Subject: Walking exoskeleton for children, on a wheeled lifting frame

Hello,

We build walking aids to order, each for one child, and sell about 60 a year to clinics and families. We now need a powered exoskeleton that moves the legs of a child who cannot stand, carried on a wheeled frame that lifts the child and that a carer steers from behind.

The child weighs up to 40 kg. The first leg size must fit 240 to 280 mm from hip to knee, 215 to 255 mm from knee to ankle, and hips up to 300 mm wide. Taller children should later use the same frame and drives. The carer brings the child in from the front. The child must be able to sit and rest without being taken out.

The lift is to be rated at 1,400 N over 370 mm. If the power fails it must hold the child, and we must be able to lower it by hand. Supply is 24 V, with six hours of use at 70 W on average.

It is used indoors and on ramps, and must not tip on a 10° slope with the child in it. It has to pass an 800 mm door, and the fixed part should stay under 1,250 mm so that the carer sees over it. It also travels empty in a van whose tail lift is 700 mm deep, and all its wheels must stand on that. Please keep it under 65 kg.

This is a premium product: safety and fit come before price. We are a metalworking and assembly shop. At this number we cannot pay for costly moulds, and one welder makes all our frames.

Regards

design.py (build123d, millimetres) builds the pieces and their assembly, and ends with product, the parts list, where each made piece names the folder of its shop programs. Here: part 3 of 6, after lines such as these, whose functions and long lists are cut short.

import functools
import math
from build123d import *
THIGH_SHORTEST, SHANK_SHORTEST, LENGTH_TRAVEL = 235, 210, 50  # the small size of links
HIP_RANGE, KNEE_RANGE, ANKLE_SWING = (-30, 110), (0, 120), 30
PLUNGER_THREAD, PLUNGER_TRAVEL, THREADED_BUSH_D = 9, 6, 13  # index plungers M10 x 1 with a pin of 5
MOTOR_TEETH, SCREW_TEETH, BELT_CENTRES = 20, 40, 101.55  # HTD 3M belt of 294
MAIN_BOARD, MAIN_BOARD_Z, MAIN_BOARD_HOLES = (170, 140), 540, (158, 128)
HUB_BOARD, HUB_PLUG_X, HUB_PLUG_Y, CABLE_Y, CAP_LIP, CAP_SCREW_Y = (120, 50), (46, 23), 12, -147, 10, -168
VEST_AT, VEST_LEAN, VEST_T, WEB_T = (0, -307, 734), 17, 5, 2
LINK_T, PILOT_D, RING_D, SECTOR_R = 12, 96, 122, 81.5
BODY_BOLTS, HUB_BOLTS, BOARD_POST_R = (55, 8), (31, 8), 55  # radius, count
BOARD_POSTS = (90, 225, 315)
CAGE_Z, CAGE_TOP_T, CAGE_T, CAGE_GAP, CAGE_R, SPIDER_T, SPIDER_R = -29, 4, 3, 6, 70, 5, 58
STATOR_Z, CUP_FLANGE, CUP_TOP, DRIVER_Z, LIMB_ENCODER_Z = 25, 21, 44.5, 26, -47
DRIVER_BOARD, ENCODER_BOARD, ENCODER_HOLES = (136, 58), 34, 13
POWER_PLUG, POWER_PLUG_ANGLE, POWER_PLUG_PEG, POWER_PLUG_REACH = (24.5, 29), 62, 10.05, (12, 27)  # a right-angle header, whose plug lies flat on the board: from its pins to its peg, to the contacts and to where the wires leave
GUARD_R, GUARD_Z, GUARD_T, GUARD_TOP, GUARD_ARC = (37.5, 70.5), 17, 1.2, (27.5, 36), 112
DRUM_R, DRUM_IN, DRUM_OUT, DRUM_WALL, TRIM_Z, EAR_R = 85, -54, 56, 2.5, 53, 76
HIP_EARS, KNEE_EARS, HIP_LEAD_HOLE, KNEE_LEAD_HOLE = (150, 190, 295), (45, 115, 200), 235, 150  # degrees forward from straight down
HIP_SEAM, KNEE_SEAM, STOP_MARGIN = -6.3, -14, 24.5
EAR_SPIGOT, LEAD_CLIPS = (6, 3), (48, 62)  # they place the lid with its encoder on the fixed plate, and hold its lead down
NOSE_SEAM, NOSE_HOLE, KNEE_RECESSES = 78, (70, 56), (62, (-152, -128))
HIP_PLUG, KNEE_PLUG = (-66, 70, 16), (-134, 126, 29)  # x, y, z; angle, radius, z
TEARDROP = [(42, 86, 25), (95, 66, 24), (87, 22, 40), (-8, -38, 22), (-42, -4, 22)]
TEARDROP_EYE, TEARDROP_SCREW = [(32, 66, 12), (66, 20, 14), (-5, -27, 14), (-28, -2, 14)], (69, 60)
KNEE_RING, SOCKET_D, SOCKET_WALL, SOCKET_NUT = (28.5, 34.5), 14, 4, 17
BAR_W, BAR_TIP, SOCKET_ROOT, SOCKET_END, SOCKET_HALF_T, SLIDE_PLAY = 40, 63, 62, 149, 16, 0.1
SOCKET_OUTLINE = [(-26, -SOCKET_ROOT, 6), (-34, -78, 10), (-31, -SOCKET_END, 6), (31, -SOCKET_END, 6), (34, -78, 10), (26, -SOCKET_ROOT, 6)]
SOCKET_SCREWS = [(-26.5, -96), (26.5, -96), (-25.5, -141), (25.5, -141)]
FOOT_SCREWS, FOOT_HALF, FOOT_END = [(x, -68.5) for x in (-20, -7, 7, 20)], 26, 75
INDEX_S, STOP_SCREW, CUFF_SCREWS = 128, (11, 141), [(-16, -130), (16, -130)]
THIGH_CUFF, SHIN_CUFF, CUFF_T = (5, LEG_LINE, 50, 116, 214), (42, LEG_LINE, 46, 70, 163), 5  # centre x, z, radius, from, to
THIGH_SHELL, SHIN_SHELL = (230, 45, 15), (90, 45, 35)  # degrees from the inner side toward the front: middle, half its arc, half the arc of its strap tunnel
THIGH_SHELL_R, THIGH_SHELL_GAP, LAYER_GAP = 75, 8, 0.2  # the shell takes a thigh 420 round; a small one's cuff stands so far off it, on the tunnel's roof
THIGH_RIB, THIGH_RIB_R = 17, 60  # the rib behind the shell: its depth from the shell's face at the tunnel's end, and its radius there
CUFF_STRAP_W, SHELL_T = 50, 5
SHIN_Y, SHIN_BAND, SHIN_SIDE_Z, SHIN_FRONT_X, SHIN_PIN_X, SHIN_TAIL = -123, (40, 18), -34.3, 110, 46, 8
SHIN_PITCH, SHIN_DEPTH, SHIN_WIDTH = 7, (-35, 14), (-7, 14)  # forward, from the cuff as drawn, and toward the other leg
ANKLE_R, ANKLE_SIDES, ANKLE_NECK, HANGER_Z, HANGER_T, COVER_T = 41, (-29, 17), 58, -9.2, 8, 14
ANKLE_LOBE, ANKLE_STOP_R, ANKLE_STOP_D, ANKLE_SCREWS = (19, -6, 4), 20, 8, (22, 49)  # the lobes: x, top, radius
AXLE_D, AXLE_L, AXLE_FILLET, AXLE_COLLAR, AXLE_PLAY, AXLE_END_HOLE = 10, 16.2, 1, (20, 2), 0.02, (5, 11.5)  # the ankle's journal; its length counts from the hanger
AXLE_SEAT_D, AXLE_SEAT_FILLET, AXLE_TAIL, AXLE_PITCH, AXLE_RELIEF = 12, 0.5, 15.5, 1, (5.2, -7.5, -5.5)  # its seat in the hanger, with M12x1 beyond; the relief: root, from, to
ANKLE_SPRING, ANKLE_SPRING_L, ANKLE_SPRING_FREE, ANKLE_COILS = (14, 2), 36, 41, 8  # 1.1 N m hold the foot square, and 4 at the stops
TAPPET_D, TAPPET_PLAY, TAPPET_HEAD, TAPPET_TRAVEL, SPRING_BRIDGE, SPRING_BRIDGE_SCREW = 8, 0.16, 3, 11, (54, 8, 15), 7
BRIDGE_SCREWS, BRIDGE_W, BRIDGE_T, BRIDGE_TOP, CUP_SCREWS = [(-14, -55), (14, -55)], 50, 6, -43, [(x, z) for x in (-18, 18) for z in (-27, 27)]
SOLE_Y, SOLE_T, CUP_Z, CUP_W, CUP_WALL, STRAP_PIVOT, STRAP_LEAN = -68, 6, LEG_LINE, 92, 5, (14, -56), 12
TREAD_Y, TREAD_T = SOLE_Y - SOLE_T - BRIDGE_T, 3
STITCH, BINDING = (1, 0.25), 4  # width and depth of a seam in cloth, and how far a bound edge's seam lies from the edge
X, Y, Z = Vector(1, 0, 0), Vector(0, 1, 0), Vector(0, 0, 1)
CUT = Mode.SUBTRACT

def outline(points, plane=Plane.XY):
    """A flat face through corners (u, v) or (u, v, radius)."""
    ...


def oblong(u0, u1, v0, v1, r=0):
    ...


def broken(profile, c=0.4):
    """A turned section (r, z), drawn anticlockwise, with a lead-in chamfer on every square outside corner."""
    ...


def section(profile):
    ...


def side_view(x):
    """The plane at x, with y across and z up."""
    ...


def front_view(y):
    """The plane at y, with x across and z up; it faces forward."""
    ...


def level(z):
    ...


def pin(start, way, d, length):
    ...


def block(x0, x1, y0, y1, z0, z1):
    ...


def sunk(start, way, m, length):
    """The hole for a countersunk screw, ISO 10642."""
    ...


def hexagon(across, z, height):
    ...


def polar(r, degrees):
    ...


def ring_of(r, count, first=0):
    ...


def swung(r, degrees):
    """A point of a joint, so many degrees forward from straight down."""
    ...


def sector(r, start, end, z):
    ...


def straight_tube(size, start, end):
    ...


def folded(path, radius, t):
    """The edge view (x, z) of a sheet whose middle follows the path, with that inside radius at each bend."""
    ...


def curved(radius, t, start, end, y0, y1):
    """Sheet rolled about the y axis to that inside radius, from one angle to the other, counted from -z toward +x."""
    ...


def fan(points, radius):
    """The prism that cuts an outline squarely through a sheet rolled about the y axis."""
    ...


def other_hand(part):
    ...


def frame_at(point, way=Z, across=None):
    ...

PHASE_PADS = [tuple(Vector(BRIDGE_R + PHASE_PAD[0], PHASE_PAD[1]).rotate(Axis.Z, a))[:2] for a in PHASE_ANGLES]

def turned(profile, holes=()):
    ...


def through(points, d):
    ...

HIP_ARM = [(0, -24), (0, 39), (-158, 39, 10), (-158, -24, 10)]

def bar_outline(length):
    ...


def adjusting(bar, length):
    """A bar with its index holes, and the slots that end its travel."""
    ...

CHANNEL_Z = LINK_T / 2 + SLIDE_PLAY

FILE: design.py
def make_socket_back():
    with BuildPart() as back:
        extrude(outline(SOCKET_OUTLINE, level(-SOCKET_HALF_T)), SOCKET_HALF_T - CHANNEL_Z)
        extrude(outline(oblong(1 - FOOT_HALF, FOOT_HALF - 1, -FOOT_END, -SOCKET_ROOT - 1, 4), level(CAGE_Z)), -SOCKET_HALF_T - CAGE_Z)
        add(through(FOOT_SCREWS + CUFF_SCREWS, 5), mode=CUT)
        add([sunk((x, y, -SOCKET_HALF_T), Z, 4, 12) for x, y in SOCKET_SCREWS], mode=CUT)
    return back.part


def round_board(d, bore, holes, hole_d, t):
    with BuildPart() as board:
        with BuildSketch():
            Circle(d / 2)
            if bore:
                Circle(bore / 2, mode=CUT)
            with Locations(holes):
                Circle(hole_d / 2, mode=CUT)
        extrude(amount=t)
    return board.part


def square_board(size, holes):
    with BuildPart() as board:
        with BuildSketch():
            Rectangle(*size)
            if holes:
                with GridLocations(*holes, 2, 2):
                    Circle(1.6, mode=CUT)
        extrude(amount=1.6)
    return board.part


def make_driver_board():
    with BuildPart() as board:
        add(round_board(*DRIVER_BOARD, [polar(BOARD_POST_R, a) for a in BOARD_POSTS], 3.2, 1.6))
        add(through(PHASE_PADS, 1.75), mode=CUT)  # for the motor's leads
        x, y, _ = Vector(POWER_PLUG) + Vector(polar(POWER_PLUG_PEG, POWER_PLUG_ANGLE))
        add(through([(x, y), (-x, y)], 3), mode=CUT)  # for the headers' pegs
    return board.part


def make_board_guard():
    """A tray that shuts the driver board and the motor's leads off from the link's slot. Its tubes stand round the board's pillars."""
    (inner, outer), posts = GUARD_R, [polar(BOARD_POST_R, a) for a in BOARD_POSTS]
    with BuildPart() as guard:
        revolve(section([(inner, GUARD_Z), (outer, GUARD_Z), (outer, GUARD_TOP[1]), (outer - GUARD_T, GUARD_TOP[1]), (outer - GUARD_T, GUARD_Z + GUARD_T), (inner, GUARD_Z + GUARD_T)]), Axis.Z)
        extrude(sector(outer + 5, GUARD_ARC, 360 - GUARD_ARC, GUARD_TOP[0]), 20, dir=Z, mode=CUT)
        add([pin((x, y, LINK_T / 2), Z, 9, DRIVER_Z - LINK_T / 2) for x, y in posts])
        add(through(posts, 6.7), mode=CUT)
    return guard.part


def make_encoder_board():
    return round_board(ENCODER_BOARD, 0, ring_of(ENCODER_HOLES, 2), 2.7, 1)


def make_main_board():
    return square_board(MAIN_BOARD, MAIN_BOARD_HOLES)


def make_hub_board():
    return square_board(HUB_BOARD, None)


# ================================================================ drums, drawn for the right leg
DRUM = [(0, DRUM_IN), (42, DRUM_IN), (46, DRUM_IN + 4), (50, DRUM_IN + 4), (54, DRUM_IN), (DRUM_R, DRUM_IN, 12), (DRUM_R, 35, 36), (70, DRUM_OUT, 10), (60, DRUM_OUT, 6), (47, 46), (43, 46), (40, TRIM_Z, 2), (0, TRIM_Z)]

DRUM_ROOM = [(0, DRUM_IN + DRUM_WALL), (41, DRUM_IN + DRUM_WALL), (45, DRUM_IN + 6.5), (51, DRUM_IN + 6.5), (55, DRUM_IN + DRUM_WALL), (DRUM_R - DRUM_WALL, DRUM_IN + DRUM_WALL, 9.5), (DRUM_R - DRUM_WALL, 34, 33.5), (68.7, DRUM_OUT - DRUM_WALL, 7.5), (61, DRUM_OUT - DRUM_WALL), (48, 43.5), (41, 43.5), (38, TRIM_Z - DRUM_WALL), (0, TRIM_Z - DRUM_WALL)]
NOSE = [(0, 50), (0, DRUM_R - 0.5), (84, DRUM_R - 0.5, 40), (103, 44, 25), (99, 18, 11), (60, 18)]
SHELL_SCREW_Z, LIMB_LEAD_Z = -12, LIMB_ENCODER_Z + 1.2


def drum(skin, ears, lead_hole, swing, slot_half):
    """A skin made hollow, with its posts, and the slot in which the link swings."""
    with BuildPart() as shell:
        add(skin)
        revolve(section(DRUM_ROOM), Axis.Z, mode=CUT)
        for x, y in (swung(EAR_R, a) for a in ears):
            add([pin((x, y, LINK_T / 2), Z, 10, 50) & skin, pin((x, y, -LINK_T / 2), -Z, 10, 50) & skin])
            add([pin((x, y, -LINK_T / 2), -Z, 3.4, 10), pin((x, y, SHELL_SCREW_Z), -Z, 6.5, 50), pin((x, y, LINK_T / 2), Z, 4, 9)], mode=CUT)
        for x in (-ENCODER_HOLES, ENCODER_HOLES):
            add(pin((x, 0, LIMB_ENCODER_Z), -Z, 6, 6))
            add(pin((x, 0, LIMB_ENCODER_Z), -Z, 1.7, 6), mode=CUT)
        for r, floor in zip(LEAD_CLIPS, (DRUM_IN + 5, DRUM_IN + 1)):  # the encoder's lead snaps into these
            add(block(-3.5, 3.5, -r - 1.5, 1.5 - r, floor, LIMB_LEAD_Z + 2.6).rotate(Axis.Z, lead_hole))
            add([cut.rotate(Axis.Z, lead_hole) for cut in (pin((0, -r - 2, LIMB_LEAD_Z), Y, 3.3, 4), block(-1.2, 1.2, -r - 2, 2 - r, LIMB_LEAD_Z, LIMB_LEAD_Z + 3))], mode=CUT)
        add(pin((0, 0, DRUM_IN), Z, 4, 0.8), mode=CUT)
        extrude(sector(130, *swing, 0), SOCKET_HALF_T + 1, both=True, mode=CUT)
        for a in swing:
            add(block(-35, 35, -130, -40, -SOCKET_HALF_T - 1, SOCKET_HALF_T + 1).rotate(Axis.Z, a), mode=CUT)
        if slot_half:
            extrude(sector(90, swing[0] - 20, 101, 0), slot_half, both=True, mode=CUT)
    return shell.part


def socket_seat(place, deep):
    """The hole for a joint's socket, and behind it the pocket that holds its nut."""
    return [pin((0, 0, 0), Z, SOCKET_D + 0.3, deep).moved(place), hexagon(SOCKET_NUT + 0.5, SOCKET_WALL, deep - SOCKET_WALL).moved(place)]


def hip_nose(inset):
    with BuildPart() as nose:
        extrude(outline([(x, y - inset * (y > 50), *r) for x, y, *r in NOSE]), 44 - inset, both=True)
        fillet(nose.edges().filter_by(lambda e: abs(e.center().Z) > 43 and e.center().X > 1 and e.center().Y > 19), 10)
    return nose.part


@functools.cache
def hip_drum():
    seam = block(NOSE_SEAM, NOSE_SEAM + 1.2, 0, 100, -50, 50)
    with BuildPart() as skin:
        add(hip_nose(0))
        add(seam - hip_nose(0.7), mode=CUT)
        add(pin((*NOSE_HOLE, -44), Z, 7, 8), mode=CUT)
        revolve(section(DRUM), Axis.Z)
        extrude(outline(TEARDROP, level(30)), TRIM_Z - 30)
        extrude(outline(TEARDROP, level(TRIM_Z)), 10, mode=CUT)
        add(pin(HIP_PLUG, X, 24, 45))
    with BuildPart() as shell:
        add(drum(skin.part, HIP_EARS, HIP_LEAD_HOLE, HIP_RANGE, 25))
        add(block(-100, -70, HIP_ARM[0][1] - 4, HIP_ARM[1][1] + 4, HIP_SEAM, -HIP_SEAM), mode=CUT)
        add([*socket_seat(frame_at(HIP_PLUG, X, Z), 42), pin((*TEARDROP_SCREW, TRIM_Z), -Z, 2.3, 10)], mode=CUT)
    return shell.part


@functools.cache
def knee_drum():
    angle, reach, z = KNEE_PLUG
    with BuildPart() as skin:
        revolve(section(DRUM), Axis.Z)
        add(Solid.extrude(outline(oblong(-13, 13, z - 11.5, z + 13, 4), front_view(-reach)), Y * 60).rotate(Axis.Z, angle))
    with BuildPart() as shell:
        add(drum(skin.part, KNEE_EARS, KNEE_LEAD_HOLE, (-KNEE_RANGE[1], -KNEE_RANGE[0]), 0))
        add(block(-BAR_W / 2 - 3, BAR_W / 2 + 3, 70, 100, HIP_SEAM, -HIP_SEAM), mode=CUT)
        add(socket_seat(frame_at((*swung(reach, angle), z), -Vector(swung(1, angle)), Vector(polar(1, angle))), 54), mode=CUT)
        revolve(section(oblong(*KNEE_RING, TRIM_Z - 1, 60)), Axis.Z, mode=CUT)
        add([pin((*swung(80, 152), z), Vector(swung(1, 152)), 6, 10) for z in (-24, 12)], mode=CUT)  # vents
        add([pin((*swung(KNEE_RECESSES[0], a), DRUM_OUT - 1.3), Z, 6, 3) for a in KNEE_RECESSES[1]] + [pin((0, 0, TRIM_Z), -Z, 3, 0.8)], mode=CUT)
        revolve(section(oblong(DRUM_R - 0.7, 86, KNEE_SEAM - 0.6, KNEE_SEAM + 0.6)), Axis.Z, mode=CUT)
    return shell.part


def drum_half(shell, seam, mode):
    with BuildPart() as half:
        add(shell)
        inner = block(-200, 200, -200, 200, -100, seam).fuse(block(-BAR_W / 2 - 3, BAR_W / 2 + 3, 78, 100, seam - 1, HIP_SEAM))
        if seam < HIP_SEAM:  # the inner half's posts reach the plate
            inner = inner.fuse(*[pin((*swung(EAR_R, a), seam - 1), Z, 10.4, -seam - LINK_T / 2 + 1.1) for a in KNEE_EARS])
        else:
            inner = inner.fuse(*[pin((*swung(EAR_R, a), seam - 1), Z, 10.4, 1.4) for a in HIP_EARS])
        add(inner, mode=mode)
    return half.part


def drum_lid(shell, seam, ears):
    """Its spigots sit in the plate's reamed holes; what is left of the encoder's offset is calibrated out against the rotor's."""
    with BuildPart() as lid:
        add(drum_half(shell, seam, Mode.INTERSECT))
        add([make_ring(3.4, *EAR_SPIGOT).translate((*swung(EAR_R, a), -LINK_T / 2)) for a in ears])
    return lid.part


def make_right_hip_shell():
    return drum_half(hip_drum(), HIP_SEAM, CUT)


def make_right_hip_lid():
    return drum_lid(hip_drum(), HIP_SEAM, HIP_EARS)


def make_right_knee_shell():
    return drum_half(knee_drum(), KNEE_SEAM, CUT)


def make_right_knee_lid():
    return drum_lid(knee_drum(), KNEE_SEAM, KNEE_EARS)


def make_right_hip_trim():
    with BuildPart() as trim:
        extrude(outline(TEARDROP, level(TRIM_Z)), 4.5)
        extrude(outline(TEARDROP_EYE), 100, mode=CUT)
        fillet(trim.edges().group_by(Axis.Z)[-1], 1.5)
        add([pin((*TEARDROP_SCREW, TRIM_Z), Z, 3.2, 5), pin((*TEARDROP_SCREW, TRIM_Z + 2), Z, 7, 5)], mode=CUT)
    return trim.part


def make_knee_ring():
    return turned([(KNEE_RING[0] + 0.25, TRIM_Z - 1), (KNEE_RING[1] - 0.25, TRIM_Z - 1), (KNEE_RING[1] - 0.25, TRIM_Z + 1.5, 1), (KNEE_RING[0] + 0.25, TRIM_Z + 1.5, 1)])


# ================================================================ cuffs, drawn for the right leg
CUFF_PAD_Z, CUFF_ARC, STRAP_ARC, TAB_ARC, TAB_T, TAB_HALF = -SOCKET_HALF_T - 8, 170, 172, 58, 3, 24
THIGH_STRAP_Y = -(THIGH_CUFF[3] + THIGH_CUFF[4]) / 2


def strap_r(size):
    return size[2] + SHELL_T / 2


def round_cuff(r, degrees, y=0):
    x, z = swung(r, degrees)
    return Vector(x, y, z)


def strap_way(size, shell, y):
    """The strap goes round shell and limb together, so it pulls the limb into the shell."""
    centre = Vector(size[0], y, size[1]) + round_cuff(SHELL_T / 2, shell[0])
    return curved(strap_r(size), WEB_T + 0.5, shell[0] - 100, shell[0] + 100, -CUFF_STRAP_W / 2 - 0.5, CUFF_STRAP_W / 2 + 0.5).translate(centre)


def cuff_shell(size, shell, low, high):
    """The shell, and the skin that makes the strap's tunnel."""
    (x, z, r, *_), (middle, half, tunnel) = size, shell
    return [curved(r, t, middle - arc, middle + arc, low, high).translate((x, 0, z)) for t, arc in ((SHELL_T, half), (2 * SHELL_T, tunnel))]


def make_right_thigh_bracket():
    """Its shell is open toward the knee's drum."""
    (x, z, r, start, end), (middle, half, tunnel) = THIGH_CUFF, THIGH_SHELL
    top, low, axis = -122, THIGH_STRAP_Y - 31, Vector(x, 0, z)
    centre = axis - round_cuff(THIGH_SHELL_R - r - THIGH_SHELL_GAP, middle)
    crest, rim = centre + round_cuff(THIGH_SHELL_R + THIGH_RIB, middle + tunnel), centre + round_cuff(THIGH_SHELL_R + 2, middle + half - 1)
    with BuildPart() as bracket:
        extrude(outline(oblong(-26, 26, -SOCKET_END, top, 4), level(-SOCKET_HALF_T)), -50)
        extrude(outline([(-22, CUFF_PAD_Z), (-26, CUFF_PAD_Z), (crest.X, crest.Z, THIGH_RIB_R), (rim.X, rim.Z), (-22, rim.Z)], front_view(top)), SOCKET_END + top)  # rib, as high as the foot
        add(pin(centre, -Y, 2 * THIGH_SHELL_R, end), mode=CUT)
        add(curved(THIGH_SHELL_R, SHELL_T, middle - tunnel, middle + half, low, top).translate(centre))
        add(curved(r, THIGH_SHELL_GAP + 2, middle - tunnel, middle + tunnel, low, top).translate(axis))
        add(curved(r + SHELL_T, THIGH_SHELL_GAP - SHELL_T + 0.5, middle - half, middle + half, -CUFF_STRAP_W / 2 - 0.5, CUFF_STRAP_W / 2 + 0.5).translate(axis + Y * THIGH_STRAP_Y), mode=CUT)
        add(through(CUFF_SCREWS, 5.5) + [pin((u, v, CUFF_PAD_Z), -Z, 10, 70) for u, v in CUFF_SCREWS], mode=CUT)
    return bracket.part


def cuff(size):
    with BuildPart() as band:
        add(curved(size[2] - CUFF_T, CUFF_T, -CUFF_ARC, CUFF_ARC, (size[3] - size[4]) / 2, (size[4] - size[3]) / 2))
    return band.part


def wound(sides):
    """The path of a strap round a cuff. sides: the angle and the radius at which it runs straight for a moment."""
    corners = []
    for (a, g), (b, h) in zip(sides, sides[1:]):
        turn = math.radians(b - a)
        corners.append(round_cuff(g, a) + round_cuff((h - g * math.cos(turn)) / math.sin(turn), a + 90))
    start, end = (round_cuff(r, a) + round_cuff(2 * WEB_T, a + way * 90) for (a, r), way in ((sides[0], -1), (sides[-1], 1)))
    return [(p.X, p.Z) for p in (start, *corners, end)]


THIGH_WRAP, LAYER = THIGH_CUFF[2] + WEB_T / 2, WEB_T + 2 * LAYER_GAP
THIGH_STRAP_FOLD = (wound([(THIGH_SHELL[0] + a, THIGH_WRAP + out) for a, out in ((45, 0.4), (90, 0), (180, 0), (270, 0), (360, SHELL_T + LAYER_GAP), (450, LAYER), (540, LAYER))]), THIGH_CUFF[2] - WEB_T / 2, WEB_T)


def cuff_tab(size):
    """Sewn to one end of the strap; its hook face shuts on the other, across the cuff's opening."""
    r = strap_r(size) + WEB_T
    shape = lambda inset: fan([(u * (1.3 * r - 2 * inset), v * (TAB_HALF - inset), 4 if u < 0 else TAB_HALF - 1 - inset) for u, v in ((-1, -1), (1, -1), (1, 1), (-1, 1))], r)
    with BuildPart() as tab:
        add(curved(r, TAB_T, -TAB_ARC, TAB_ARC, -30, 30))
        add(shape(0), mode=Mode.INTERSECT)
        add(curved(r + TAB_T - STITCH[1], 1, -TAB_ARC, TAB_ARC, -30, 30) & (shape(BINDING) - shape(BINDING + STITCH[0])), mode=CUT)
        add(curved(r + TAB_T - STITCH[1], 1, 0, math.degrees(STITCH[0] / r), BINDING + 2 - TAB_HALF, TAB_HALF - BINDING - 2), mode=CUT)  # where the hook face begins
    return tab.part


def make_thigh_cuff():
    return cuff(THIGH_CUFF)


def make_shin_cuff():
    return cuff(SHIN_CUFF)


def make_thigh_strap():
    """Webbing with a loop face. With its tab it is 540 long, and goes one and a half times round a small thigh."""
    with BuildPart() as strap:
        extrude(folded(*THIGH_STRAP_FOLD), CUFF_STRAP_W / 2, both=True)
    return strap.part


def make_shin_strap():
    """Webbing with a loop face."""
    with BuildPart() as strap:
        add(curved(strap_r(SHIN_CUFF), WEB_T, -STRAP_ARC, STRAP_ARC, -CUFF_STRAP_W / 2, CUFF_STRAP_W / 2))
    return strap.part


def make_thigh_tab():
    return cuff_tab(THIGH_CUFF)


def make_shin_tab():
    return cuff_tab(SHIN_CUFF)


BAND_H, BAND_T = SHIN_BAND[0] / 2, SHIN_BAND[1] / 2
SLEEVE_PLAY, SLEEVE_WALL, BOSS_T = 0.3, 8, PLUNGER_THREAD
HOLDER_FACE, SLIDER_HALF = SHIN_SIDE_Z + BAND_T + SLEEVE_PLAY, 19
BAND_STOP = Vector(SHIN_FRONT_X + BAND_T, 0, SHIN_CUFF[1] - SHIN_WIDTH[1] - SLIDER_HALF - 2.8)  # a screw's head keeps the slider on the band


def make_right_shin_holder():
    """The sleeve's closed end is the band's stop."""
    end, half = SHIN_TAIL + SHIN_DEPTH[0], BAND_H + SLEEVE_PLAY
    with BuildPart() as holder:
        extrude(outline(oblong(SHIN_Y - half - SLEEVE_WALL, SHIN_Y + half + SLEEVE_WALL, SHIN_SIDE_Z - BAND_T - SLEEVE_PLAY - SLEEVE_WALL, -SOCKET_HALF_T, 4), side_view(end - SLEEVE_WALL)), SHIN_PIN_X + 12 - end + SLEEVE_WALL)
        add(block(end, 100, SHIN_Y - half, SHIN_Y + half, SHIN_SIDE_Z - BAND_T - SLEEVE_PLAY, HOLDER_FACE), mode=CUT)
        for x, y in CUFF_SCREWS:
            add([sunk((x, y, HOLDER_FACE), Z, 5, BOSS_T), pin((x, y, HOLDER_FACE), -Z, 12, 30)], mode=CUT)
        add(pin((SHIN_PIN_X, SHIN_Y, SHIN_SIDE_Z), Z, THREADED_BUSH_D, 30), mode=CUT)
    return holder.part


def make_shin_band():
    """Symmetrical about its middle plane, so it serves both legs."""
    rib = SHIN_CUFF[1] - SHIN_WIDTH[0] + SLIDER_HALF
    with BuildPart() as band:
        extrude(folded([(SHIN_TAIL, SHIN_SIDE_Z), (SHIN_FRONT_X, SHIN_SIDE_Z), (SHIN_FRONT_X, BAND_STOP.Z - 5)], 8, 2 * BAND_T), BAND_H, both=True)
        fillet(band.edges().filter_by(lambda e: abs(e.center().Y) > BAND_H - 0.1), 2)
        add(block(SHIN_FRONT_X - BAND_T - 2, SHIN_FRONT_X, -15, 15, rib, rib + 4))  # the slider's stop
        add([pin((SHIN_PIN_X - u, 0, SHIN_SIDE_Z + BAND_T), -Z, 5.5, 7) for u in range(SHIN_DEPTH[0], SHIN_DEPTH[1] + 1, SHIN_PITCH)], mode=CUT)
        add([pin((SHIN_FRONT_X + BAND_T, 0, SHIN_CUFF[1] - u), -X, 5.5, 7) for u in range(SHIN_WIDTH[0], SHIN_WIDTH[1] + 1, SHIN_PITCH)], mode=CUT)
        add(pin(BAND_STOP, -X, 2.3, 11), mode=CUT)
    return band.part


def make_shin_slider():
    x, z, r, start, end = SHIN_CUFF
    with BuildPart() as slider:
        extrude(outline(oblong(SHIN_FRONT_X - BAND_T - 4, SHIN_FRONT_X + BAND_T + SLEEVE_PLAY + BOSS_T, -BAND_H - 4, BAND_H + 4, 4), level(z)), SLIDER_HALF, both=True)
        add(cuff_shell(SHIN_CUFF, SHIN_SHELL, -33, 33))
        for y in (-21, -7, 7, 21):  # ribs
            extrude(outline([(x + 41, z - 28), (x + 45, z - 31), (SHIN_FRONT_X - BAND_T - 2, z - 18), (SHIN_FRONT_X - BAND_T - 2, z + 18), (x + 45, z + 31), (x + 41, z + 28)], front_view(y)), 1.5, both=True)
        add([pin((x, -40, z), Y, 2 * r, 80), strap_way(SHIN_CUFF, SHIN_SHELL, 0)], mode=CUT)
        add(block(SHIN_FRONT_X - BAND_T - SLEEVE_PLAY, SHIN_FRONT_X + BAND_T + SLEEVE_PLAY, -BAND_H - SLEEVE_PLAY, BAND_H + SLEEVE_PLAY, z - 30, z + 30), mode=CUT)
        add(pin((SHIN_FRONT_X, 0, z), X, THREADED_BUSH_D, 30), mode=CUT)
    return slider.part


# ================================================================ ankle and foot
TAPPET_Z, SPRING_SEAT = HANGER_Z - HANGER_T / 2, ANKLE_LOBE[1] + TAPPET_HEAD
SPRING_BRIDGE_Y = SPRING_SEAT + ANKLE_SPRING_L + SPRING_BRIDGE[1] / 2
SPRING_BRIDGE_Z = -(LINK_T + SPRING_BRIDGE[2]) / 2
SPRING_BRIDGE_SCREWS = [(way * SPRING_BRIDGE_SCREW, SPRING_BRIDGE_Y) for way in (1, -1)]
AXLE_LEAD, AXLE_EDGE, HANGER_SINK = 0.7, 0.3, AXLE_SEAT_D + 2 * AXLE_SEAT_FILLET + 0.2  # chamfers; the hanger's clears the fillet under the collar


def make_shank_bar():
    with BuildPart() as bar:
        with BuildSketch(level(-LINK_T / 2)) as sketch:
            Circle(29)
            add(outline(bar_outline(SHANK_SHORTEST)))
            fillet(sketch.vertices().filter_by(lambda v: 10 < v.Y < 30), 8)
            Circle(6, mode=CUT)
            with BuildLine():  # the stop pin's slot
                arc = CenterArc((0, 0), ANKLE_STOP_R, -90 - ANKLE_SWING + 0.7, 2 * ANKLE_SWING - 1.4)
            SlotArc(arc, ANKLE_STOP_D + 0.5, mode=CUT)
        extrude(amount=LINK_T)
        add(through(SPRING_BRIDGE_SCREWS, 4) + through([(0, y) for y in ANKLE_SCREWS], 3.4), mode=CUT)
    return adjusting(bar.part, SHANK_SHORTEST)


def make_foot_hanger():
    """Whichever way it tips, one lobe lifts its tappet, while the other tappet stays on its circlip."""
    x, y, r = ANKLE_LOBE
    right = [(10, 10, 9.9), (10, y, 1.5), (x + r, y, r), (x + r, -16, 6), (16, -28, 10), (16, -44, 6), (24, -48, 3), (24, -66, 4)]
    with BuildPart() as hanger:
        extrude(outline(right + [(-u, v, r) for u, v, r in right[::-1]]), HANGER_T)
        add(through([(0, -ANKLE_STOP_R)], ANKLE_STOP_D - 0.02) + through(BRIDGE_SCREWS, 5), mode=CUT)
        with Locations((0, 0, HANGER_T)):
            CounterSinkHole(AXLE_SEAT_D / 2, HANGER_SINK / 2, counter_sink_angle=90)
    return hanger.part


def make_ankle_axle():
    """Its nut, at 20 N m, draws the collar onto the hanger."""
    journal, seat, thread_r = (AXLE_D - AXLE_PLAY) / 2, (AXLE_SEAT_D - AXLE_PLAY) / 2, AXLE_SEAT_D / 2
    (root, start, end), collar_r, collar_t = AXLE_RELIEF, AXLE_COLLAR[0] / 2, AXLE_COLLAR[1]
    tail = [(0, -AXLE_TAIL), (thread_r - AXLE_LEAD, -AXLE_TAIL), (thread_r, AXLE_LEAD - AXLE_TAIL), (thread_r, start), (root, start), (root, end), (seat, end), (seat, 0, AXLE_SEAT_FILLET)]
    collar = [(collar_r - AXLE_EDGE, 0), (collar_r, AXLE_EDGE), (collar_r, collar_t - AXLE_EDGE), (collar_r - AXLE_EDGE, collar_t)]
    with BuildPart() as axle:
        revolve(section([*tail, *collar, (journal, collar_t, AXLE_FILLET), (journal, AXLE_L - AXLE_EDGE), (journal - AXLE_EDGE, AXLE_L), (0, AXLE_L)]), Axis.Z)
        add(pin((0, 0, AXLE_L), -Z, *AXLE_END_HOLE), mode=CUT)
    return axle.part


def make_ankle_spring():
    return straight_tube(ANKLE_SPRING, 0, ANKLE_SPRING_L)


TAPPET_CATCH = TAPPET_HEAD + ANKLE_SPRING_L + SPRING_BRIDGE[1]
TAPPET_R = (TAPPET_D - TAPPET_PLAY) / 2
TAPPET = broken([(0, 0), (ANKLE_SPRING[0] / 2, 0), (ANKLE_SPRING[0] / 2, TAPPET_HEAD), (TAPPET_R + 0.6, TAPPET_HEAD), (TAPPET_R, TAPPET_HEAD + 0.6), (TAPPET_R, TAPPET_CATCH + 2.5), (0, TAPPET_CATCH + 2.5)], 0.3)
TAPPET_GROOVE = (3, TAPPET_CATCH - 0.1, TAPPET_CATCH + 0.7)  # circlip DIN 6799, 6: root, from, to


def make_ankle_tappet():
    with BuildPart() as tappet:
        revolve(section(TAPPET), Axis.Z)
        revolve(section(oblong(TAPPET_GROOVE[0], TAPPET_D, *TAPPET_GROOVE[1:])), Axis.Z, mode=CUT)
    return tappet.part


def make_spring_bridge():
    """Seats both springs and guides their tappets."""
    with BuildPart() as bridge:
        Box(*SPRING_BRIDGE)
        add([pin((way * ANKLE_LOBE[0], -10, TAPPET_Z - SPRING_BRIDGE_Z), Y, TAPPET_D, 20) for way in (1, -1)] + through([(x, 0) for x, y in SPRING_BRIDGE_SCREWS], 4.3), mode=CUT)
    return bridge.part


ANKLE_SCREW_Z = -11.5


@functools.cache
def ankle_housing():
    def body(inset):
        r = ANKLE_R - inset
        with BuildPart() as part:
            with BuildSketch(level(ANKLE_SIDES[0] + inset)):
                Circle(r)
                add(outline([(-r * 0.9, 10), (r * 0.9, 10), (30 - inset, ANKLE_NECK - inset, 8), (inset - 30, ANKLE_NECK - inset, 8)]))
            extrude(amount=ANKLE_SIDES[1] - ANKLE_SIDES[0] - 2 * inset)
            fillet(part.edges().filter_by(lambda e: abs(e.center().Z) > 10), 8 - inset)
        return part.part

    with BuildPart() as housing:
        add(body(0))
        add(body(DRUM_WALL), mode=CUT)
        for y in ANKLE_SCREWS:
            add([pin((0, y, way * LINK_T / 2), way * Z, 8.5, abs(end) - 7.5) for way, end in zip((-1, 1), ANKLE_SIDES)])
            add([pin((0, y, 0), Z, 2.3, 14.5), pin((0, y, 0), -Z, 3.2, 12), pin((0, y, ANKLE_SCREW_Z), -Z, 6, 20)], mode=CUT)
        revolve(section(oblong(ANKLE_R - 10, ANKLE_R - 9, ANKLE_SIDES[1] - 0.6, ANKLE_SIDES[1] + 1)), Axis.Z, mode=CUT)  # seam of its round face
        add(block(-BAR_W / 2 - 0.3, BAR_W / 2 + 0.3, ANKLE_NECK - 4, 70, HIP_SEAM, -HIP_SEAM), mode=CUT)
        extrude(sector(50, -ANKLE_SWING - 28, ANKLE_SWING + 28, HANGER_Z - HANGER_T - 0.8), -HANGER_Z + HANGER_T + 0.8, dir=Z, mode=CUT)
    return housing.part


def make_ankle_shell():
    with BuildPart() as half:
        add(ankle_housing())
        split(bisect_by=Plane.XY)
    return half.part


def make_ankle_lid():
    with BuildPart() as half:
        add(ankle_housing())
        split(bisect_by=Plane.XY, keep=Keep.BOTTOM)
    return half.part


BRIDGE_FOLD = ([(BRIDGE_TOP, HANGER_Z + BRIDGE_T / 2), (TREAD_Y + BRIDGE_T / 2, HANGER_Z + BRIDGE_T / 2), (TREAD_Y + BRIDGE_T / 2, CUP_Z - 35)], 8, BRIDGE_T)


def make_shoe_bridge():
    """x runs up the leg here."""
    with BuildPart() as bridge:
        extrude(folded(*BRIDGE_FOLD), BRIDGE_W / 2, both=True)
        add([pin((y, x, HANGER_Z), Z, 5.5, BRIDGE_T) for x, y in BRIDGE_SCREWS] + [pin((TREAD_Y, x, CUP_Z + z), X, 4, BRIDGE_T) for x, z in CUP_SCREWS], mode=CUT)
    return bridge.part


def make_tread():
    """The standing foot pushes the frame along by it."""
    with BuildPart() as tread:
        extrude(outline(oblong(-BRIDGE_W / 2, BRIDGE_W / 2, BRIDGE_FOLD[0][-1][1], HANGER_Z - BRIDGE_FOLD[1], 4)), TREAD_T)
        add(through([(x, CUP_Z + z) for x, z in CUP_SCREWS], 6.5), mode=CUT)
    return tread.part


def make_bridge_cover():
    half, low = BRIDGE_W / 2, TREAD_Y + 2
    with BuildPart() as cover:
        extrude(outline([(-half, low, 2), (half, low, 2), (half + 5, BRIDGE_TOP, 2), (-half - 5, BRIDGE_TOP, 2)]), COVER_T)
        with Locations(BRIDGE_SCREWS):
            Hole(5.8)
        add([block(x - 0.6, x + 0.6, low + 1, low + 7, COVER_T - 0.6, COVER_T) for x in range(-18, 19, 6)], mode=CUT)  # scale
    return cover.part


def make_shoe_cradle():
    """Symmetrical about its middle plane, so it serves both legs."""
    def plan(inset):
        half = CUP_W / 2 - inset
        return [(48 + inset, -half), (48 + inset, half), (inset - 58, half, 42 - inset), (inset - 58, -half, 42 - inset)]

    with BuildPart() as cradle:
        extrude(outline(plan(0), front_view(SOLE_Y - SOLE_T)), -32)
        extrude(outline(plan(CUP_WALL), front_view(SOLE_Y)), -40, mode=CUT)
        extrude(outline([(48, SOLE_Y + 8), (60, SOLE_Y + 8), (60, 0), (30, 0), (30, SOLE_Y + 26)]), CUP_W, both=True, mode=CUT)
        add([sunk((x, SOLE_Y, z), -Y, 4, SOLE_T) if (x, z) in CUP_SCREWS else pin((x, SOLE_Y, z), -Y, 6, SOLE_T) for x in (-18, 0, 18, 36) for z in (-27, -9, 9, 27)], mode=CUT)
        add(pin((*STRAP_PIVOT, -CUP_W / 2), Z, 4, CUP_W), mode=CUT)
    return cradle.part


INSTEP_T, INSTEP_W, INSTEP_TOP, INSTEP_BEND = 3, 20, 88, 42
LADDER_PITCH, LADDER_DEPTH, LADDER_HALF, RATCHET_ANGLE = 3.5, 1.2, 7, 225  # the toothed strap, and where its buckle sits on the tongue
INSTEP_SIDE = (CUP_W + INSTEP_T) / 2
INSTEP_CENTRE = (INSTEP_BEND + INSTEP_T / 2 - INSTEP_SIDE, 0, INSTEP_TOP - INSTEP_BEND - INSTEP_T / 2)
TONGUE_FOLD = ([(-INSTEP_SIDE, -10), (-INSTEP_SIDE, INSTEP_TOP), (1, INSTEP_TOP)], INSTEP_BEND, INSTEP_T)
INSTEP_FOLD = ([(INSTEP_SIDE, -10), (INSTEP_SIDE, INSTEP_TOP + INSTEP_T), (-INSTEP_SIDE - INSTEP_T, INSTEP_TOP + INSTEP_T), (-INSTEP_SIDE - INSTEP_T, 40)], INSTEP_BEND + INSTEP_T, INSTEP_T)


def instep(fold):
    with BuildPart() as strap:
        extrude(folded(*fold), INSTEP_W / 2, both=True)
        fillet(strap.edges().filter_by(Axis.X).group_by(Axis.Z)[0], 9)
        add(pin((-CUP_W, 0, 0), X, 3.2, 2 * CUP_W), mode=CUT)
    return strap.part


def make_instep_tongue():
    return instep(TONGUE_FOLD)


# ================================================================ the left leg's own pieces
def make_left_hip_shell():
    return other_hand(make_right_hip_shell())


def make_left_hip_lid():
    return other_hand(make_right_hip_lid())


def make_left_knee_shell():
    return other_hand(make_right_knee_shell())


def make_left_knee_lid():
    return other_hand(make_right_knee_lid())


def make_left_hip_trim():
    return other_hand(make_right_hip_trim())


def make_left_thigh_bracket():
    return other_hand(make_right_thigh_bracket())


def make_left_shin_holder():
    return other_hand(make_right_shin_holder())


# ================================================================ bought units, to their catalogue sizes
STRAIN_WAVE_CUP_OD = 70  # circular spline outer diameter, h7
STRAIN_WAVE_CUP_W = 7.5  # circular spline width
STRAIN_WAVE_CUP_PCD = 62  # its bolt circle
STRAIN_WAVE_CUP_N = 12  # its screws, class 12.9; some makers drill 16 from size 17 up
STRAIN_WAVE_CUP_HOLE = 3.5  # its screw holes
STRAIN_WAVE_CUP_L = 33.5  # length over all
STRAIN_WAVE_CUP_PD = 50.8  # pitch diameter of the teeth
STRAIN_WAVE_CUP_BOSS = 32  # output boss diameter
STRAIN_WAVE_CUP_BORE = 16  # output boss bore, H7
STRAIN_WAVE_CUP_BPCD = 24  # output bolt circle
STRAIN_WAVE_CUP_BN = 8  # output screws
STRAIN_WAVE_CUP_BHOLE = 5.5  # output screw holes
STRAIN_WAVE_CUP_P = 4.7  # how far the input hub stands above the circular spline
STRAIN_WAVE_CUP_HUB = 20.9  # input hub diameter
STRAIN_WAVE_CUP_SHAFT = 9  # motor shaft bore, H7
STRAIN_WAVE_CUP_KEY = 3  # keyway width; 0: held by set screws alone
STRAIN_WAVE_CUP_KH = 1.4  # keyway depth in the hub
STRAIN_WAVE_CUP_SET = 3  # set screws in the hub, two at 90 degrees


def make_circular_spline():
    with BuildPart() as ring:
        Cylinder(STRAIN_WAVE_CUP_OD / 2, STRAIN_WAVE_CUP_W, align=(Align.CENTER, Align.CENTER, Align.MIN))
        chamfer(ring.edges().filter_by(GeomType.CIRCLE), 0.01 * STRAIN_WAVE_CUP_OD)
        Hole(0.501 * STRAIN_WAVE_CUP_PD)  # the fine teeth (0.2 to 1 mm high) are drawn as smooth faces
        with PolarLocations(STRAIN_WAVE_CUP_PCD / 2, STRAIN_WAVE_CUP_N):
            Hole(STRAIN_WAVE_CUP_HOLE / 2)
    return ring.part


def make_flexspline():
    r, t = 0.4965 * STRAIN_WAVE_CUP_PD, 0.012 * STRAIN_WAVE_CUP_PD  # outside radius and wall of the cup
    low, b = STRAIN_WAVE_CUP_P + STRAIN_WAVE_CUP_W - STRAIN_WAVE_CUP_L, STRAIN_WAVE_CUP_BOSS / 2
    with BuildPart() as cup:
        with BuildSketch(Plane.XZ):
            with BuildLine():
                Polyline((0, low), (b, low), (b, low + t / 2), (r - 4 * t, low + t / 2), (r - t / 2, low + 4 * t), (r - t / 2, -t), (r, 0), (r, STRAIN_WAVE_CUP_W),
                         (r - 1.5 * t, STRAIN_WAVE_CUP_W), (r - 1.5 * t, -t), (r - 1.5 * t, low + 4.5 * t), (r - 4.5 * t, low + 1.5 * t), (b, low + 1.5 * t), (b, low + 7 * t), (0, low + 7 * t), close=True)
            make_face()
        revolve(axis=Axis.Z)
        Hole(STRAIN_WAVE_CUP_BORE / 2)
        with PolarLocations(STRAIN_WAVE_CUP_BPCD / 2, STRAIN_WAVE_CUP_BN):
            Hole(STRAIN_WAVE_CUP_BHOLE / 2)
    return cup.part


def make_wave_generator():
    ball, mid = 0.07 * STRAIN_WAVE_CUP_PD, 0.41 * STRAIN_WAVE_CUP_PD  # balls of the thin bearing and their circle; its ellipse (a few tenths) isn't drawn
    up = (Align.CENTER, Align.CENTER, Align.MAX)
    with BuildPart() as plug:
        with Locations((0, 0, STRAIN_WAVE_CUP_W - 0.3)):
            Cylinder(0.475 * STRAIN_WAVE_CUP_PD, STRAIN_WAVE_CUP_W - 0.3, align=up)
        with BuildSketch(Plane.XY.offset(STRAIN_WAVE_CUP_W)):  # gap between the races, where the balls show
            Circle(mid + 0.4 * ball)
            Circle(mid - 0.4 * ball, mode=Mode.SUBTRACT)
        extrude(amount=-STRAIN_WAVE_CUP_W / 2, mode=Mode.SUBTRACT)
        with Locations((0, 0, STRAIN_WAVE_CUP_W / 2)):
            with PolarLocations(mid, 23):
                Sphere(ball / 2)
        with Locations((0, 0, STRAIN_WAVE_CUP_W + STRAIN_WAVE_CUP_P)):
            Cylinder(STRAIN_WAVE_CUP_HUB / 2, STRAIN_WAVE_CUP_W + STRAIN_WAVE_CUP_P, align=up)
            Hole(STRAIN_WAVE_CUP_SHAFT / 2)
            if STRAIN_WAVE_CUP_KEY:
                with Locations((0, STRAIN_WAVE_CUP_SHAFT / 4 + STRAIN_WAVE_CUP_KH / 2, 0)):
                    Box(STRAIN_WAVE_CUP_KEY, STRAIN_WAVE_CUP_SHAFT / 2 + STRAIN_WAVE_CUP_KH, 3 * (STRAIN_WAVE_CUP_W + STRAIN_WAVE_CUP_P), mode=Mode.SUBTRACT)
        with Locations(Location((0, -STRAIN_WAVE_CUP_HUB / 4, STRAIN_WAVE_CUP_W + STRAIN_WAVE_CUP_P / 2), (90, 0, 0)), Location((STRAIN_WAVE_CUP_HUB / 4, 0, STRAIN_WAVE_CUP_W + STRAIN_WAVE_CUP_P / 2), (0, 90, 0))):
            Cylinder(STRAIN_WAVE_CUP_SET / 2, STRAIN_WAVE_CUP_HUB / 2, mode=Mode.SUBTRACT)
    return plug.part


CROSSED_ROLLER_BEARING_D = 70  # bore
CROSSED_ROLLER_BEARING_OD = 100  # outer diameter
CROSSED_ROLLER_BEARING_B = 13  # width
CROSSED_ROLLER_BEARING_PITCH = 84.2  # rollers' circle
CROSSED_ROLLER_BEARING_ROLLER = 4.9  # roller diameter, about
CROSSED_ROLLER_BEARING_SEAM = 100  # diameter at which the split shows


def make_output_bearing_outer():
    p, h, c = CROSSED_ROLLER_BEARING_PITCH / 2, CROSSED_ROLLER_BEARING_ROLLER * 0.707, CROSSED_ROLLER_BEARING_B / 2
    with BuildPart() as ring:
        with BuildSketch(Plane.XZ):
            with BuildLine():  # the V is the rollers' track
                Polyline((p + 0.25, 0), (CROSSED_ROLLER_BEARING_OD / 2, 0), (CROSSED_ROLLER_BEARING_OD / 2, CROSSED_ROLLER_BEARING_B), (p + 0.25, CROSSED_ROLLER_BEARING_B), (p + 0.25, c + h), (p + 0.25 + h, c), (p + 0.25, c - h), close=True)
            make_face()
        revolve(axis=Axis.Z)
        chamfer(ring.edges().filter_by(GeomType.CIRCLE).group_by(SortBy.RADIUS)[-1], CROSSED_ROLLER_BEARING_B * 0.05)
        with BuildSketch(Plane.XZ):  # the seam, if this is the split ring
            with Locations((CROSSED_ROLLER_BEARING_SEAM / 2, c)):
                Rectangle(0.8, CROSSED_ROLLER_BEARING_B * 0.04)
        revolve(axis=Axis.Z, mode=Mode.SUBTRACT)
    return ring.part


def make_output_bearing_inner():
    p, h, c = CROSSED_ROLLER_BEARING_PITCH / 2, CROSSED_ROLLER_BEARING_ROLLER * 0.707, CROSSED_ROLLER_BEARING_B / 2
    with BuildPart() as ring:
        with BuildSketch(Plane.XZ):
            with BuildLine():  # the row of crossed rollers is drawn as one ridge on this ring
                Polyline((CROSSED_ROLLER_BEARING_D / 2, 0), (p - 0.25, 0), (p - 0.25, c - h), (p, c - h), (p + h, c), (p, c + h), (p - 0.25, c + h), (p - 0.25, CROSSED_ROLLER_BEARING_B), (CROSSED_ROLLER_BEARING_D / 2, CROSSED_ROLLER_BEARING_B), close=True)
            make_face()
        revolve(axis=Axis.Z)
        chamfer(ring.edges().filter_by(GeomType.CIRCLE).group_by(SortBy.RADIUS)[0], CROSSED_ROLLER_BEARING_B * 0.05)
        with BuildSketch(Plane.XZ):  # the seam, if this is the split ring
            with Locations((CROSSED_ROLLER_BEARING_SEAM / 2, c)):
                Rectangle(0.8, CROSSED_ROLLER_BEARING_B * 0.04)
        revolve(axis=Axis.Z, mode=Mode.SUBTRACT)
    return ring.part


MOTOR_PULLEY = (MOTOR_TEETH, 18.34, 23, 16, 8, 4, 3)  # teeth, over the teeth, flanges, hub, bore, set screws' thread and length
SCREW_PULLEY = (SCREW_TEETH, 37.44, 42, 28, 10, 5, 8)
PULLEY_HUB_L, PULLEY_FLANGE_T, PULLEY_FACE, PULLEY_GROOVE = 7.5, 1.2, 10.3, 1.28  # HTD 3M, for a belt of 9

def make_pulley(teeth, od, flange, hub, bore, screw, screw_l):
    top = PULLEY_HUB_L + PULLEY_FLANGE_T + PULLEY_FACE
    with BuildPart() as pulley:
        with BuildSketch(level(top - PULLEY_FACE)):
            Circle(od / 2)
            with PolarLocations(od / 2, teeth):
                add(outline([(0.3, 1), (-PULLEY_GROOVE, 0.92, 0.88), (-PULLEY_GROOVE, -0.92, 0.88), (0.3, -1)]), mode=CUT)
        extrude(amount=PULLEY_FACE)
        add([pin((0, 0, z), Z, flange, PULLEY_FLANGE_T) for z in (PULLEY_HUB_L, top)] + [pin((0, 0, 0), Z, hub, PULLEY_HUB_L)])
        add([pin((0, 0, 0), Z, bore, 2 * top)] + [pin((0, 0, PULLEY_HUB_L / 2), way, screw + 0.06, hub) for way in (X, Y)], mode=CUT)
    return pulley.part


def make_pulley_screws(teeth, od, flange, hub, bore, screw, screw_l):
    with BuildPart() as screws:
        add([pin(Z * PULLEY_HUB_L / 2 + way * bore / 2, way, screw, screw_l) for way in (X, Y)])
    return screws.part


TIMING_BELT_PITCH = 3  # tooth pitch
TIMING_BELT_W = 9  # belt width
TIMING_BELT_TEETH = 98  # teeth in the whole loop
TIMING_BELT_FIRST = 0.4  # where the first tooth stands, in pitches, so that the teeth meet the gaps of both pulleys
TIMING_BELT_BACK = 0.799  # back of the belt, outside the pitch line
TIMING_BELT_PLD = 0.381  # land between the teeth, inside the pitch line
TIMING_BELT_TOOTH = [[0.354, 1.148], [0.653, 0.944], [0.877, 0.553], [1.1, 0]]  # half a tooth's outline: along the belt from its middle, depth below the land
TIMING_BELT_N1 = SCREW_TEETH  # teeth of pulley 1
TIMING_BELT_N2 = MOTOR_TEETH  # teeth of pulley 2
TIMING_BELT_C = BELT_CENTRES  # distance between the pulleys' axes
TIMING_BELT_GAP = 0  # gap between the ends of an open belt, in the lower run; 0 for an endless belt


def timing_belt_helper(s, h):
    # the point that lies s along the loop, clockwise from the top of pulley 1, and h outside the pitch line
    r1, r2 = TIMING_BELT_N1 * TIMING_BELT_PITCH / (2 * math.pi), TIMING_BELT_N2 * TIMING_BELT_PITCH / (2 * math.pi)
    a = math.asin((r1 - r2) / TIMING_BELT_C)
    run = TIMING_BELT_C * math.cos(a)
    if s < run:  # upper run
        return (r1 + h) * math.sin(a) + s * math.cos(a), (r1 + h) * math.cos(a) - s * math.sin(a)
    s -= run
    if s < r2 * (math.pi - 2 * a):  # round pulley 2
        t = math.pi / 2 - a - s / r2
        return TIMING_BELT_C + (r2 + h) * math.cos(t), (r2 + h) * math.sin(t)
    s -= r2 * (math.pi - 2 * a)
    if s < run:  # lower run
        return TIMING_BELT_C + (r2 + h) * math.sin(a) - s * math.cos(a), -(r2 + h) * math.cos(a) - s * math.sin(a)
    t = a - math.pi / 2 - (s - run) / r1  # round pulley 1
    return (r1 + h) * math.cos(t), (r1 + h) * math.sin(t)


def make_timing_belt():
    half = [(u, -TIMING_BELT_PLD - depth) for u, depth in TIMING_BELT_TOOTH]
    inside = [timing_belt_helper((k + TIMING_BELT_FIRST) * TIMING_BELT_PITCH + u, h) for k in range(TIMING_BELT_TEETH) for u, h in [(-u, h) for u, h in half[::-1]] + half]
    a = math.asin((TIMING_BELT_N1 - TIMING_BELT_N2) * TIMING_BELT_PITCH / (2 * math.pi * TIMING_BELT_C))
    r1, r2 = [n * TIMING_BELT_PITCH / (2 * math.pi) + TIMING_BELT_BACK for n in (TIMING_BELT_N1, TIMING_BELT_N2)]
    top1, top2 = (r1 * math.sin(a), r1 * math.cos(a)), (TIMING_BELT_C + r2 * math.sin(a), r2 * math.cos(a))
    with BuildPart() as belt:
        with BuildLine(Plane.XY.offset(-TIMING_BELT_W / 2)) as back:  # the smooth back
            Line(top1, top2)
            ThreePointArc(top2, (TIMING_BELT_C + r2, 0), (top2[0], -top2[1]))
            Line((top2[0], -top2[1]), (top1[0], -top1[1]))
            ThreePointArc((top1[0], -top1[1]), (-r1, 0), top1)
        extrude(Face(back.wire(), [Wire.make_polygon([(x, y, -TIMING_BELT_W / 2) for x, y in inside])]), amount=TIMING_BELT_W, dir=(0, 0, 1))
        if TIMING_BELT_GAP:  # the ends of an open belt
            with Locations((TIMING_BELT_C / 2, -(r1 + r2) / 2, 0)):
                Box(TIMING_BELT_GAP, r1 + r2 - 4 * TIMING_BELT_BACK, TIMING_BELT_W, mode=Mode.SUBTRACT)
    return belt.part


LINEAR_ACTUATOR_RET = 255  # pin to pin, drawn in; with the stroke added when out
LINEAR_ACTUATOR_PIN = 6.4  # pin holes
LINEAR_ACTUATOR_LUG = 20  # rear eye's width and thickness
LINEAR_ACTUATOR_SLOT = 0  # slot across both eyes for a flat tab, 0 in solid eyes that go inside a fork
LINEAR_ACTUATOR_ROD = 20  # rod diameter, also the front eye's thickness
LINEAR_ACTUATOR_TUBE = 33  # tube diameter
LINEAR_ACTUATOR_MOTOR = 44  # motor diameter plus 4
LINEAR_ACTUATOR_OFF = 42  # tube's axis to motor's axis
LINEAR_ACTUATOR_CAN = 76  # motor length above the gearbox
LINEAR_ACTUATOR_GEAR = 30  # gearbox height


def make_actuator_housing():
    low = LINEAR_ACTUATOR_LUG / 2 + 4  # gearbox's underside
    top = LINEAR_ACTUATOR_RET - LINEAR_ACTUATOR_ROD / 2 - LINEAR_ACTUATOR_PIN / 2 - 4
    with BuildPart() as housing:
        with BuildSketch(Plane.XY.offset(low)):
            with Locations((-LINEAR_ACTUATOR_OFF / 2, 0)):
                SlotCenterToCenter(LINEAR_ACTUATOR_OFF, LINEAR_ACTUATOR_MOTOR + 6)
        extrude(amount=LINEAR_ACTUATOR_GEAR)
        fillet(housing.edges().group_by(Axis.Z)[0] + housing.edges().group_by(Axis.Z)[-1], 2.5)
        with BuildSketch(Plane.XY.offset(low + LINEAR_ACTUATOR_GEAR * 0.6)):
            with Locations((-LINEAR_ACTUATOR_OFF / 2, 0)):
                SlotCenterToCenter(LINEAR_ACTUATOR_OFF, LINEAR_ACTUATOR_MOTOR + 7)
                SlotCenterToCenter(LINEAR_ACTUATOR_OFF, LINEAR_ACTUATOR_MOTOR + 5, mode=Mode.SUBTRACT)
        extrude(amount=0.6, mode=Mode.SUBTRACT)  # gearbox joint
        with Locations((0, 0, low / 2 + 1)):
            Box(LINEAR_ACTUATOR_LUG, LINEAR_ACTUATOR_LUG, low + 2)
        with Locations(Location((0, 0, 0), (90, 0, 0))):
            Cylinder(LINEAR_ACTUATOR_LUG / 2, LINEAR_ACTUATOR_LUG)
            Cylinder(LINEAR_ACTUATOR_PIN / 2, 2 * LINEAR_ACTUATOR_LUG, mode=Mode.SUBTRACT)
        if LINEAR_ACTUATOR_SLOT:
            with Locations((0, 0, -2)):
                Box(2 * LINEAR_ACTUATOR_LUG, LINEAR_ACTUATOR_SLOT, LINEAR_ACTUATOR_LUG, mode=Mode.SUBTRACT)
        with Locations((-LINEAR_ACTUATOR_OFF * 0.9, 0, low - 5)):
            Cylinder(5, 12)  # cable gland
            Cylinder(2.5, 30)  # cable, cut short
        with Locations((0, 0, (low + LINEAR_ACTUATOR_GEAR + top) / 2)):
            Cylinder(LINEAR_ACTUATOR_TUBE / 2, top - low - LINEAR_ACTUATOR_GEAR)
        with Locations((0, 0, top - 7)):
            Cylinder(LINEAR_ACTUATOR_TUBE / 2 + 1.5, 14)  # end cap with the wiper
        with Locations((0, 0, low + LINEAR_ACTUATOR_GEAR - 2)):
            Cylinder(LINEAR_ACTUATOR_ROD / 2 + 0.15, LINEAR_ACTUATOR_RET, align=(Align.CENTER, Align.CENTER, Align.MIN), mode=Mode.SUBTRACT)
    return housing.part


def make_actuator_motor():
    with BuildPart() as motor:
        with Locations((-LINEAR_ACTUATOR_OFF, 0, LINEAR_ACTUATOR_LUG / 2 + 4 + LINEAR_ACTUATOR_GEAR)):
            Cylinder(LINEAR_ACTUATOR_MOTOR / 2 - 2, LINEAR_ACTUATOR_CAN, align=(Align.CENTER, Align.CENTER, Align.MIN))
            fillet(motor.edges().group_by(Axis.Z)[-1], 3)
    return motor.part


def make_actuator_rod():
    with BuildPart() as rod:
        with Locations((0, 0, LINEAR_ACTUATOR_RET + LINEAR_ACTUATOR_ROD / 2)):
            Cylinder(LINEAR_ACTUATOR_ROD / 2, LINEAR_ACTUATOR_RET + LINEAR_ACTUATOR_ROD / 2 - LINEAR_ACTUATOR_LUG / 2 - 4 - LINEAR_ACTUATOR_GEAR, align=(Align.CENTER, Align.CENTER, Align.MAX))
        chamfer(rod.edges().group_by(Axis.Z)[-1], 2)
        with Locations(Location((0, 0, LINEAR_ACTUATOR_RET), (90, 0, 0))):
            Cylinder(LINEAR_ACTUATOR_PIN / 2, 2 * LINEAR_ACTUATOR_ROD, mode=Mode.SUBTRACT)
        if LINEAR_ACTUATOR_SLOT:
            with Locations((0, 0, LINEAR_ACTUATOR_RET + 2)):
                Box(2 * LINEAR_ACTUATOR_ROD, LINEAR_ACTUATOR_SLOT, LINEAR_ACTUATOR_ROD, mode=Mode.SUBTRACT)
    return rod.part


SPRING_BRAKE_OD = 76  # coil body's diameter
SPRING_BRAKE_L = 37  # length from the mounting face
SPRING_BRAKE_PCD = 66  # circle of the three mounting screws
SPRING_BRAKE_HOLE = 4.3  # hole for a mounting screw
SPRING_BRAKE_SLEEVE = 7  # diameter of the spacer sleeves round the screws
SPRING_BRAKE_FLANGE = 5  # thickness of the steel flange on z = 0; 0 if the disc rubs on the machine's own face
SPRING_BRAKE_DISC = 5.5  # friction disc's thickness
SPRING_BRAKE_PLATE = 4  # armature plate's thickness
SPRING_BRAKE_GAP = 0.15  # air gap when braked
SPRING_BRAKE_BORE = 10  # hub's bore, H7
SPRING_BRAKE_KEY = 3  # keyway's width
SPRING_BRAKE_KH = 1.4  # keyway's depth in the hub
SPRING_BRAKE_HUB = 18  # hub's outer diameter
SPRING_BRAKE_HL = 14  # hub's length
SPRING_BRAKE_WIRE = 1.5  # lead's outer diameter


def spring_brake_helper(d, low, high):
    """Upright round bars where the three screws pass."""
    with BuildPart() as bars:
        with Locations(*[(SPRING_BRAKE_PCD / 2 * math.cos(math.radians(a)), SPRING_BRAKE_PCD / 2 * math.sin(math.radians(a)), (low + high) / 2) for a in (90, 210, 330)]):
            Cylinder(d / 2, high - low)
    return bars.part


def make_brake_body():
    low = SPRING_BRAKE_FLANGE + SPRING_BRAKE_DISC + SPRING_BRAKE_PLATE + SPRING_BRAKE_GAP
    with BuildPart() as body:
        with Locations((0, 0, (low + SPRING_BRAKE_L) / 2)):
            Cylinder(SPRING_BRAKE_OD / 2, SPRING_BRAKE_L - low)
        chamfer(body.edges().group_by(Axis.Z)[-1], 0.01 * SPRING_BRAKE_OD)
        with Locations((0, 0, SPRING_BRAKE_L)):
            Cylinder(SPRING_BRAKE_PCD * 0.36, 1.6, mode=Mode.SUBTRACT)  # shallow recess on the back
        add(spring_brake_helper(SPRING_BRAKE_SLEEVE, 0, low + 1))
        if SPRING_BRAKE_FLANGE:
            with Locations((0, 0, SPRING_BRAKE_FLANGE / 2)):
                Cylinder(SPRING_BRAKE_OD / 2, SPRING_BRAKE_FLANGE)
        with Locations((0, 0, SPRING_BRAKE_L / 2)):
            Cylinder(SPRING_BRAKE_HUB / 2 + 0.5, SPRING_BRAKE_L, mode=Mode.SUBTRACT)
        add(spring_brake_helper(SPRING_BRAKE_HOLE, 0, SPRING_BRAKE_L), mode=Mode.SUBTRACT)
        with Locations((0, -SPRING_BRAKE_OD / 2, low + 0.3 * (SPRING_BRAKE_L - low))):
            Box(2 * SPRING_BRAKE_WIRE + 1, 6, SPRING_BRAKE_WIRE + 1, mode=Mode.SUBTRACT)  # where the leads come out
    return body.part


def make_brake_plate():
    low = SPRING_BRAKE_FLANGE + SPRING_BRAKE_DISC
    with BuildPart() as plate:
        with Locations((0, 0, low + SPRING_BRAKE_PLATE / 2)):
            Cylinder(SPRING_BRAKE_OD / 2 - 0.5, SPRING_BRAKE_PLATE)
            Cylinder(SPRING_BRAKE_HUB / 2 + 0.5, SPRING_BRAKE_PLATE, mode=Mode.SUBTRACT)
        add(spring_brake_helper(SPRING_BRAKE_SLEEVE + 0.4, low, low + SPRING_BRAKE_PLATE), mode=Mode.SUBTRACT)  # it slides on the sleeves
    return plate.part


def make_brake_rotor():
    with BuildPart() as rotor:
        with Locations((0, 0, SPRING_BRAKE_FLANGE + SPRING_BRAKE_DISC / 2)):
            Cylinder((SPRING_BRAKE_PCD - SPRING_BRAKE_SLEEVE) / 2 - 1, SPRING_BRAKE_DISC)
        with Locations((0, 0, SPRING_BRAKE_FLANGE + SPRING_BRAKE_HL / 2)):
            Cylinder(SPRING_BRAKE_HUB / 2, SPRING_BRAKE_HL)
            Cylinder(SPRING_BRAKE_BORE / 2, SPRING_BRAKE_HL, mode=Mode.SUBTRACT)
            Box(SPRING_BRAKE_KEY, SPRING_BRAKE_BORE / 2 + SPRING_BRAKE_KH, SPRING_BRAKE_HL, align=(Align.CENTER, Align.MIN, Align.CENTER), mode=Mode.SUBTRACT)
    return rotor.part


def shank(d, length):
    return [(0, -length), (0.39 * d, -length), (d / 2, 0.11 * d - length)]


def make_cap_screw(d, length):
    r = {2.5: 4.5, 3: 5.5, 4: 7, 5: 8.5, 6: 10, 8: 13}[d] / 2
    return turned([*shank(d, length), (d / 2, 0), (r, 0), (r, 0.9 * d), (0.9 * r, d), (0, d)], [hexagon(0.8 * d, 0.45 * d, d)])


def make_button_screw(d, length):
    r, h = {3: 5.7, 4: 7.6, 5: 9.5, 6: 10.5, 8: 14}[d] / 2, 0.55 * d
    return turned([*shank(d, length), (d / 2, 0), (r, 0), (r, 0.15 * h), (0.85 * r, 0.55 * h), (0.45 * r, h), (0, h)], [hexagon(0.62 * d, 0.2 * h, d)])


def make_countersunk_screw(d, length):
    return turned([*shank(d, length), (d / 2, -0.62 * d), (1.12 * d, 0), (0, 0)], [hexagon(0.62 * d, -0.44 * d, d)])


def make_set_screw(d, length):
    return turned([*shank(d, length), (d / 2, 0), (0, 0)], [hexagon(d / 2, -d / 2, d)])


def make_tapping_screw(d, length):
    r, h = 0.95 * d, 0.83 * d
    recess = [block(-w, w, -v, v, h / 2, h) for w, v in ((0.45 * d, 0.1 * d), (0.1 * d, 0.45 * d))]
    return turned([(0, -length), (0.1 * d, -length), (d / 2, 0.8 * d - length), (d / 2, 0), (r, 0), (r, 0.58 * h), (0.66 * r, h), (0, h)], recess)
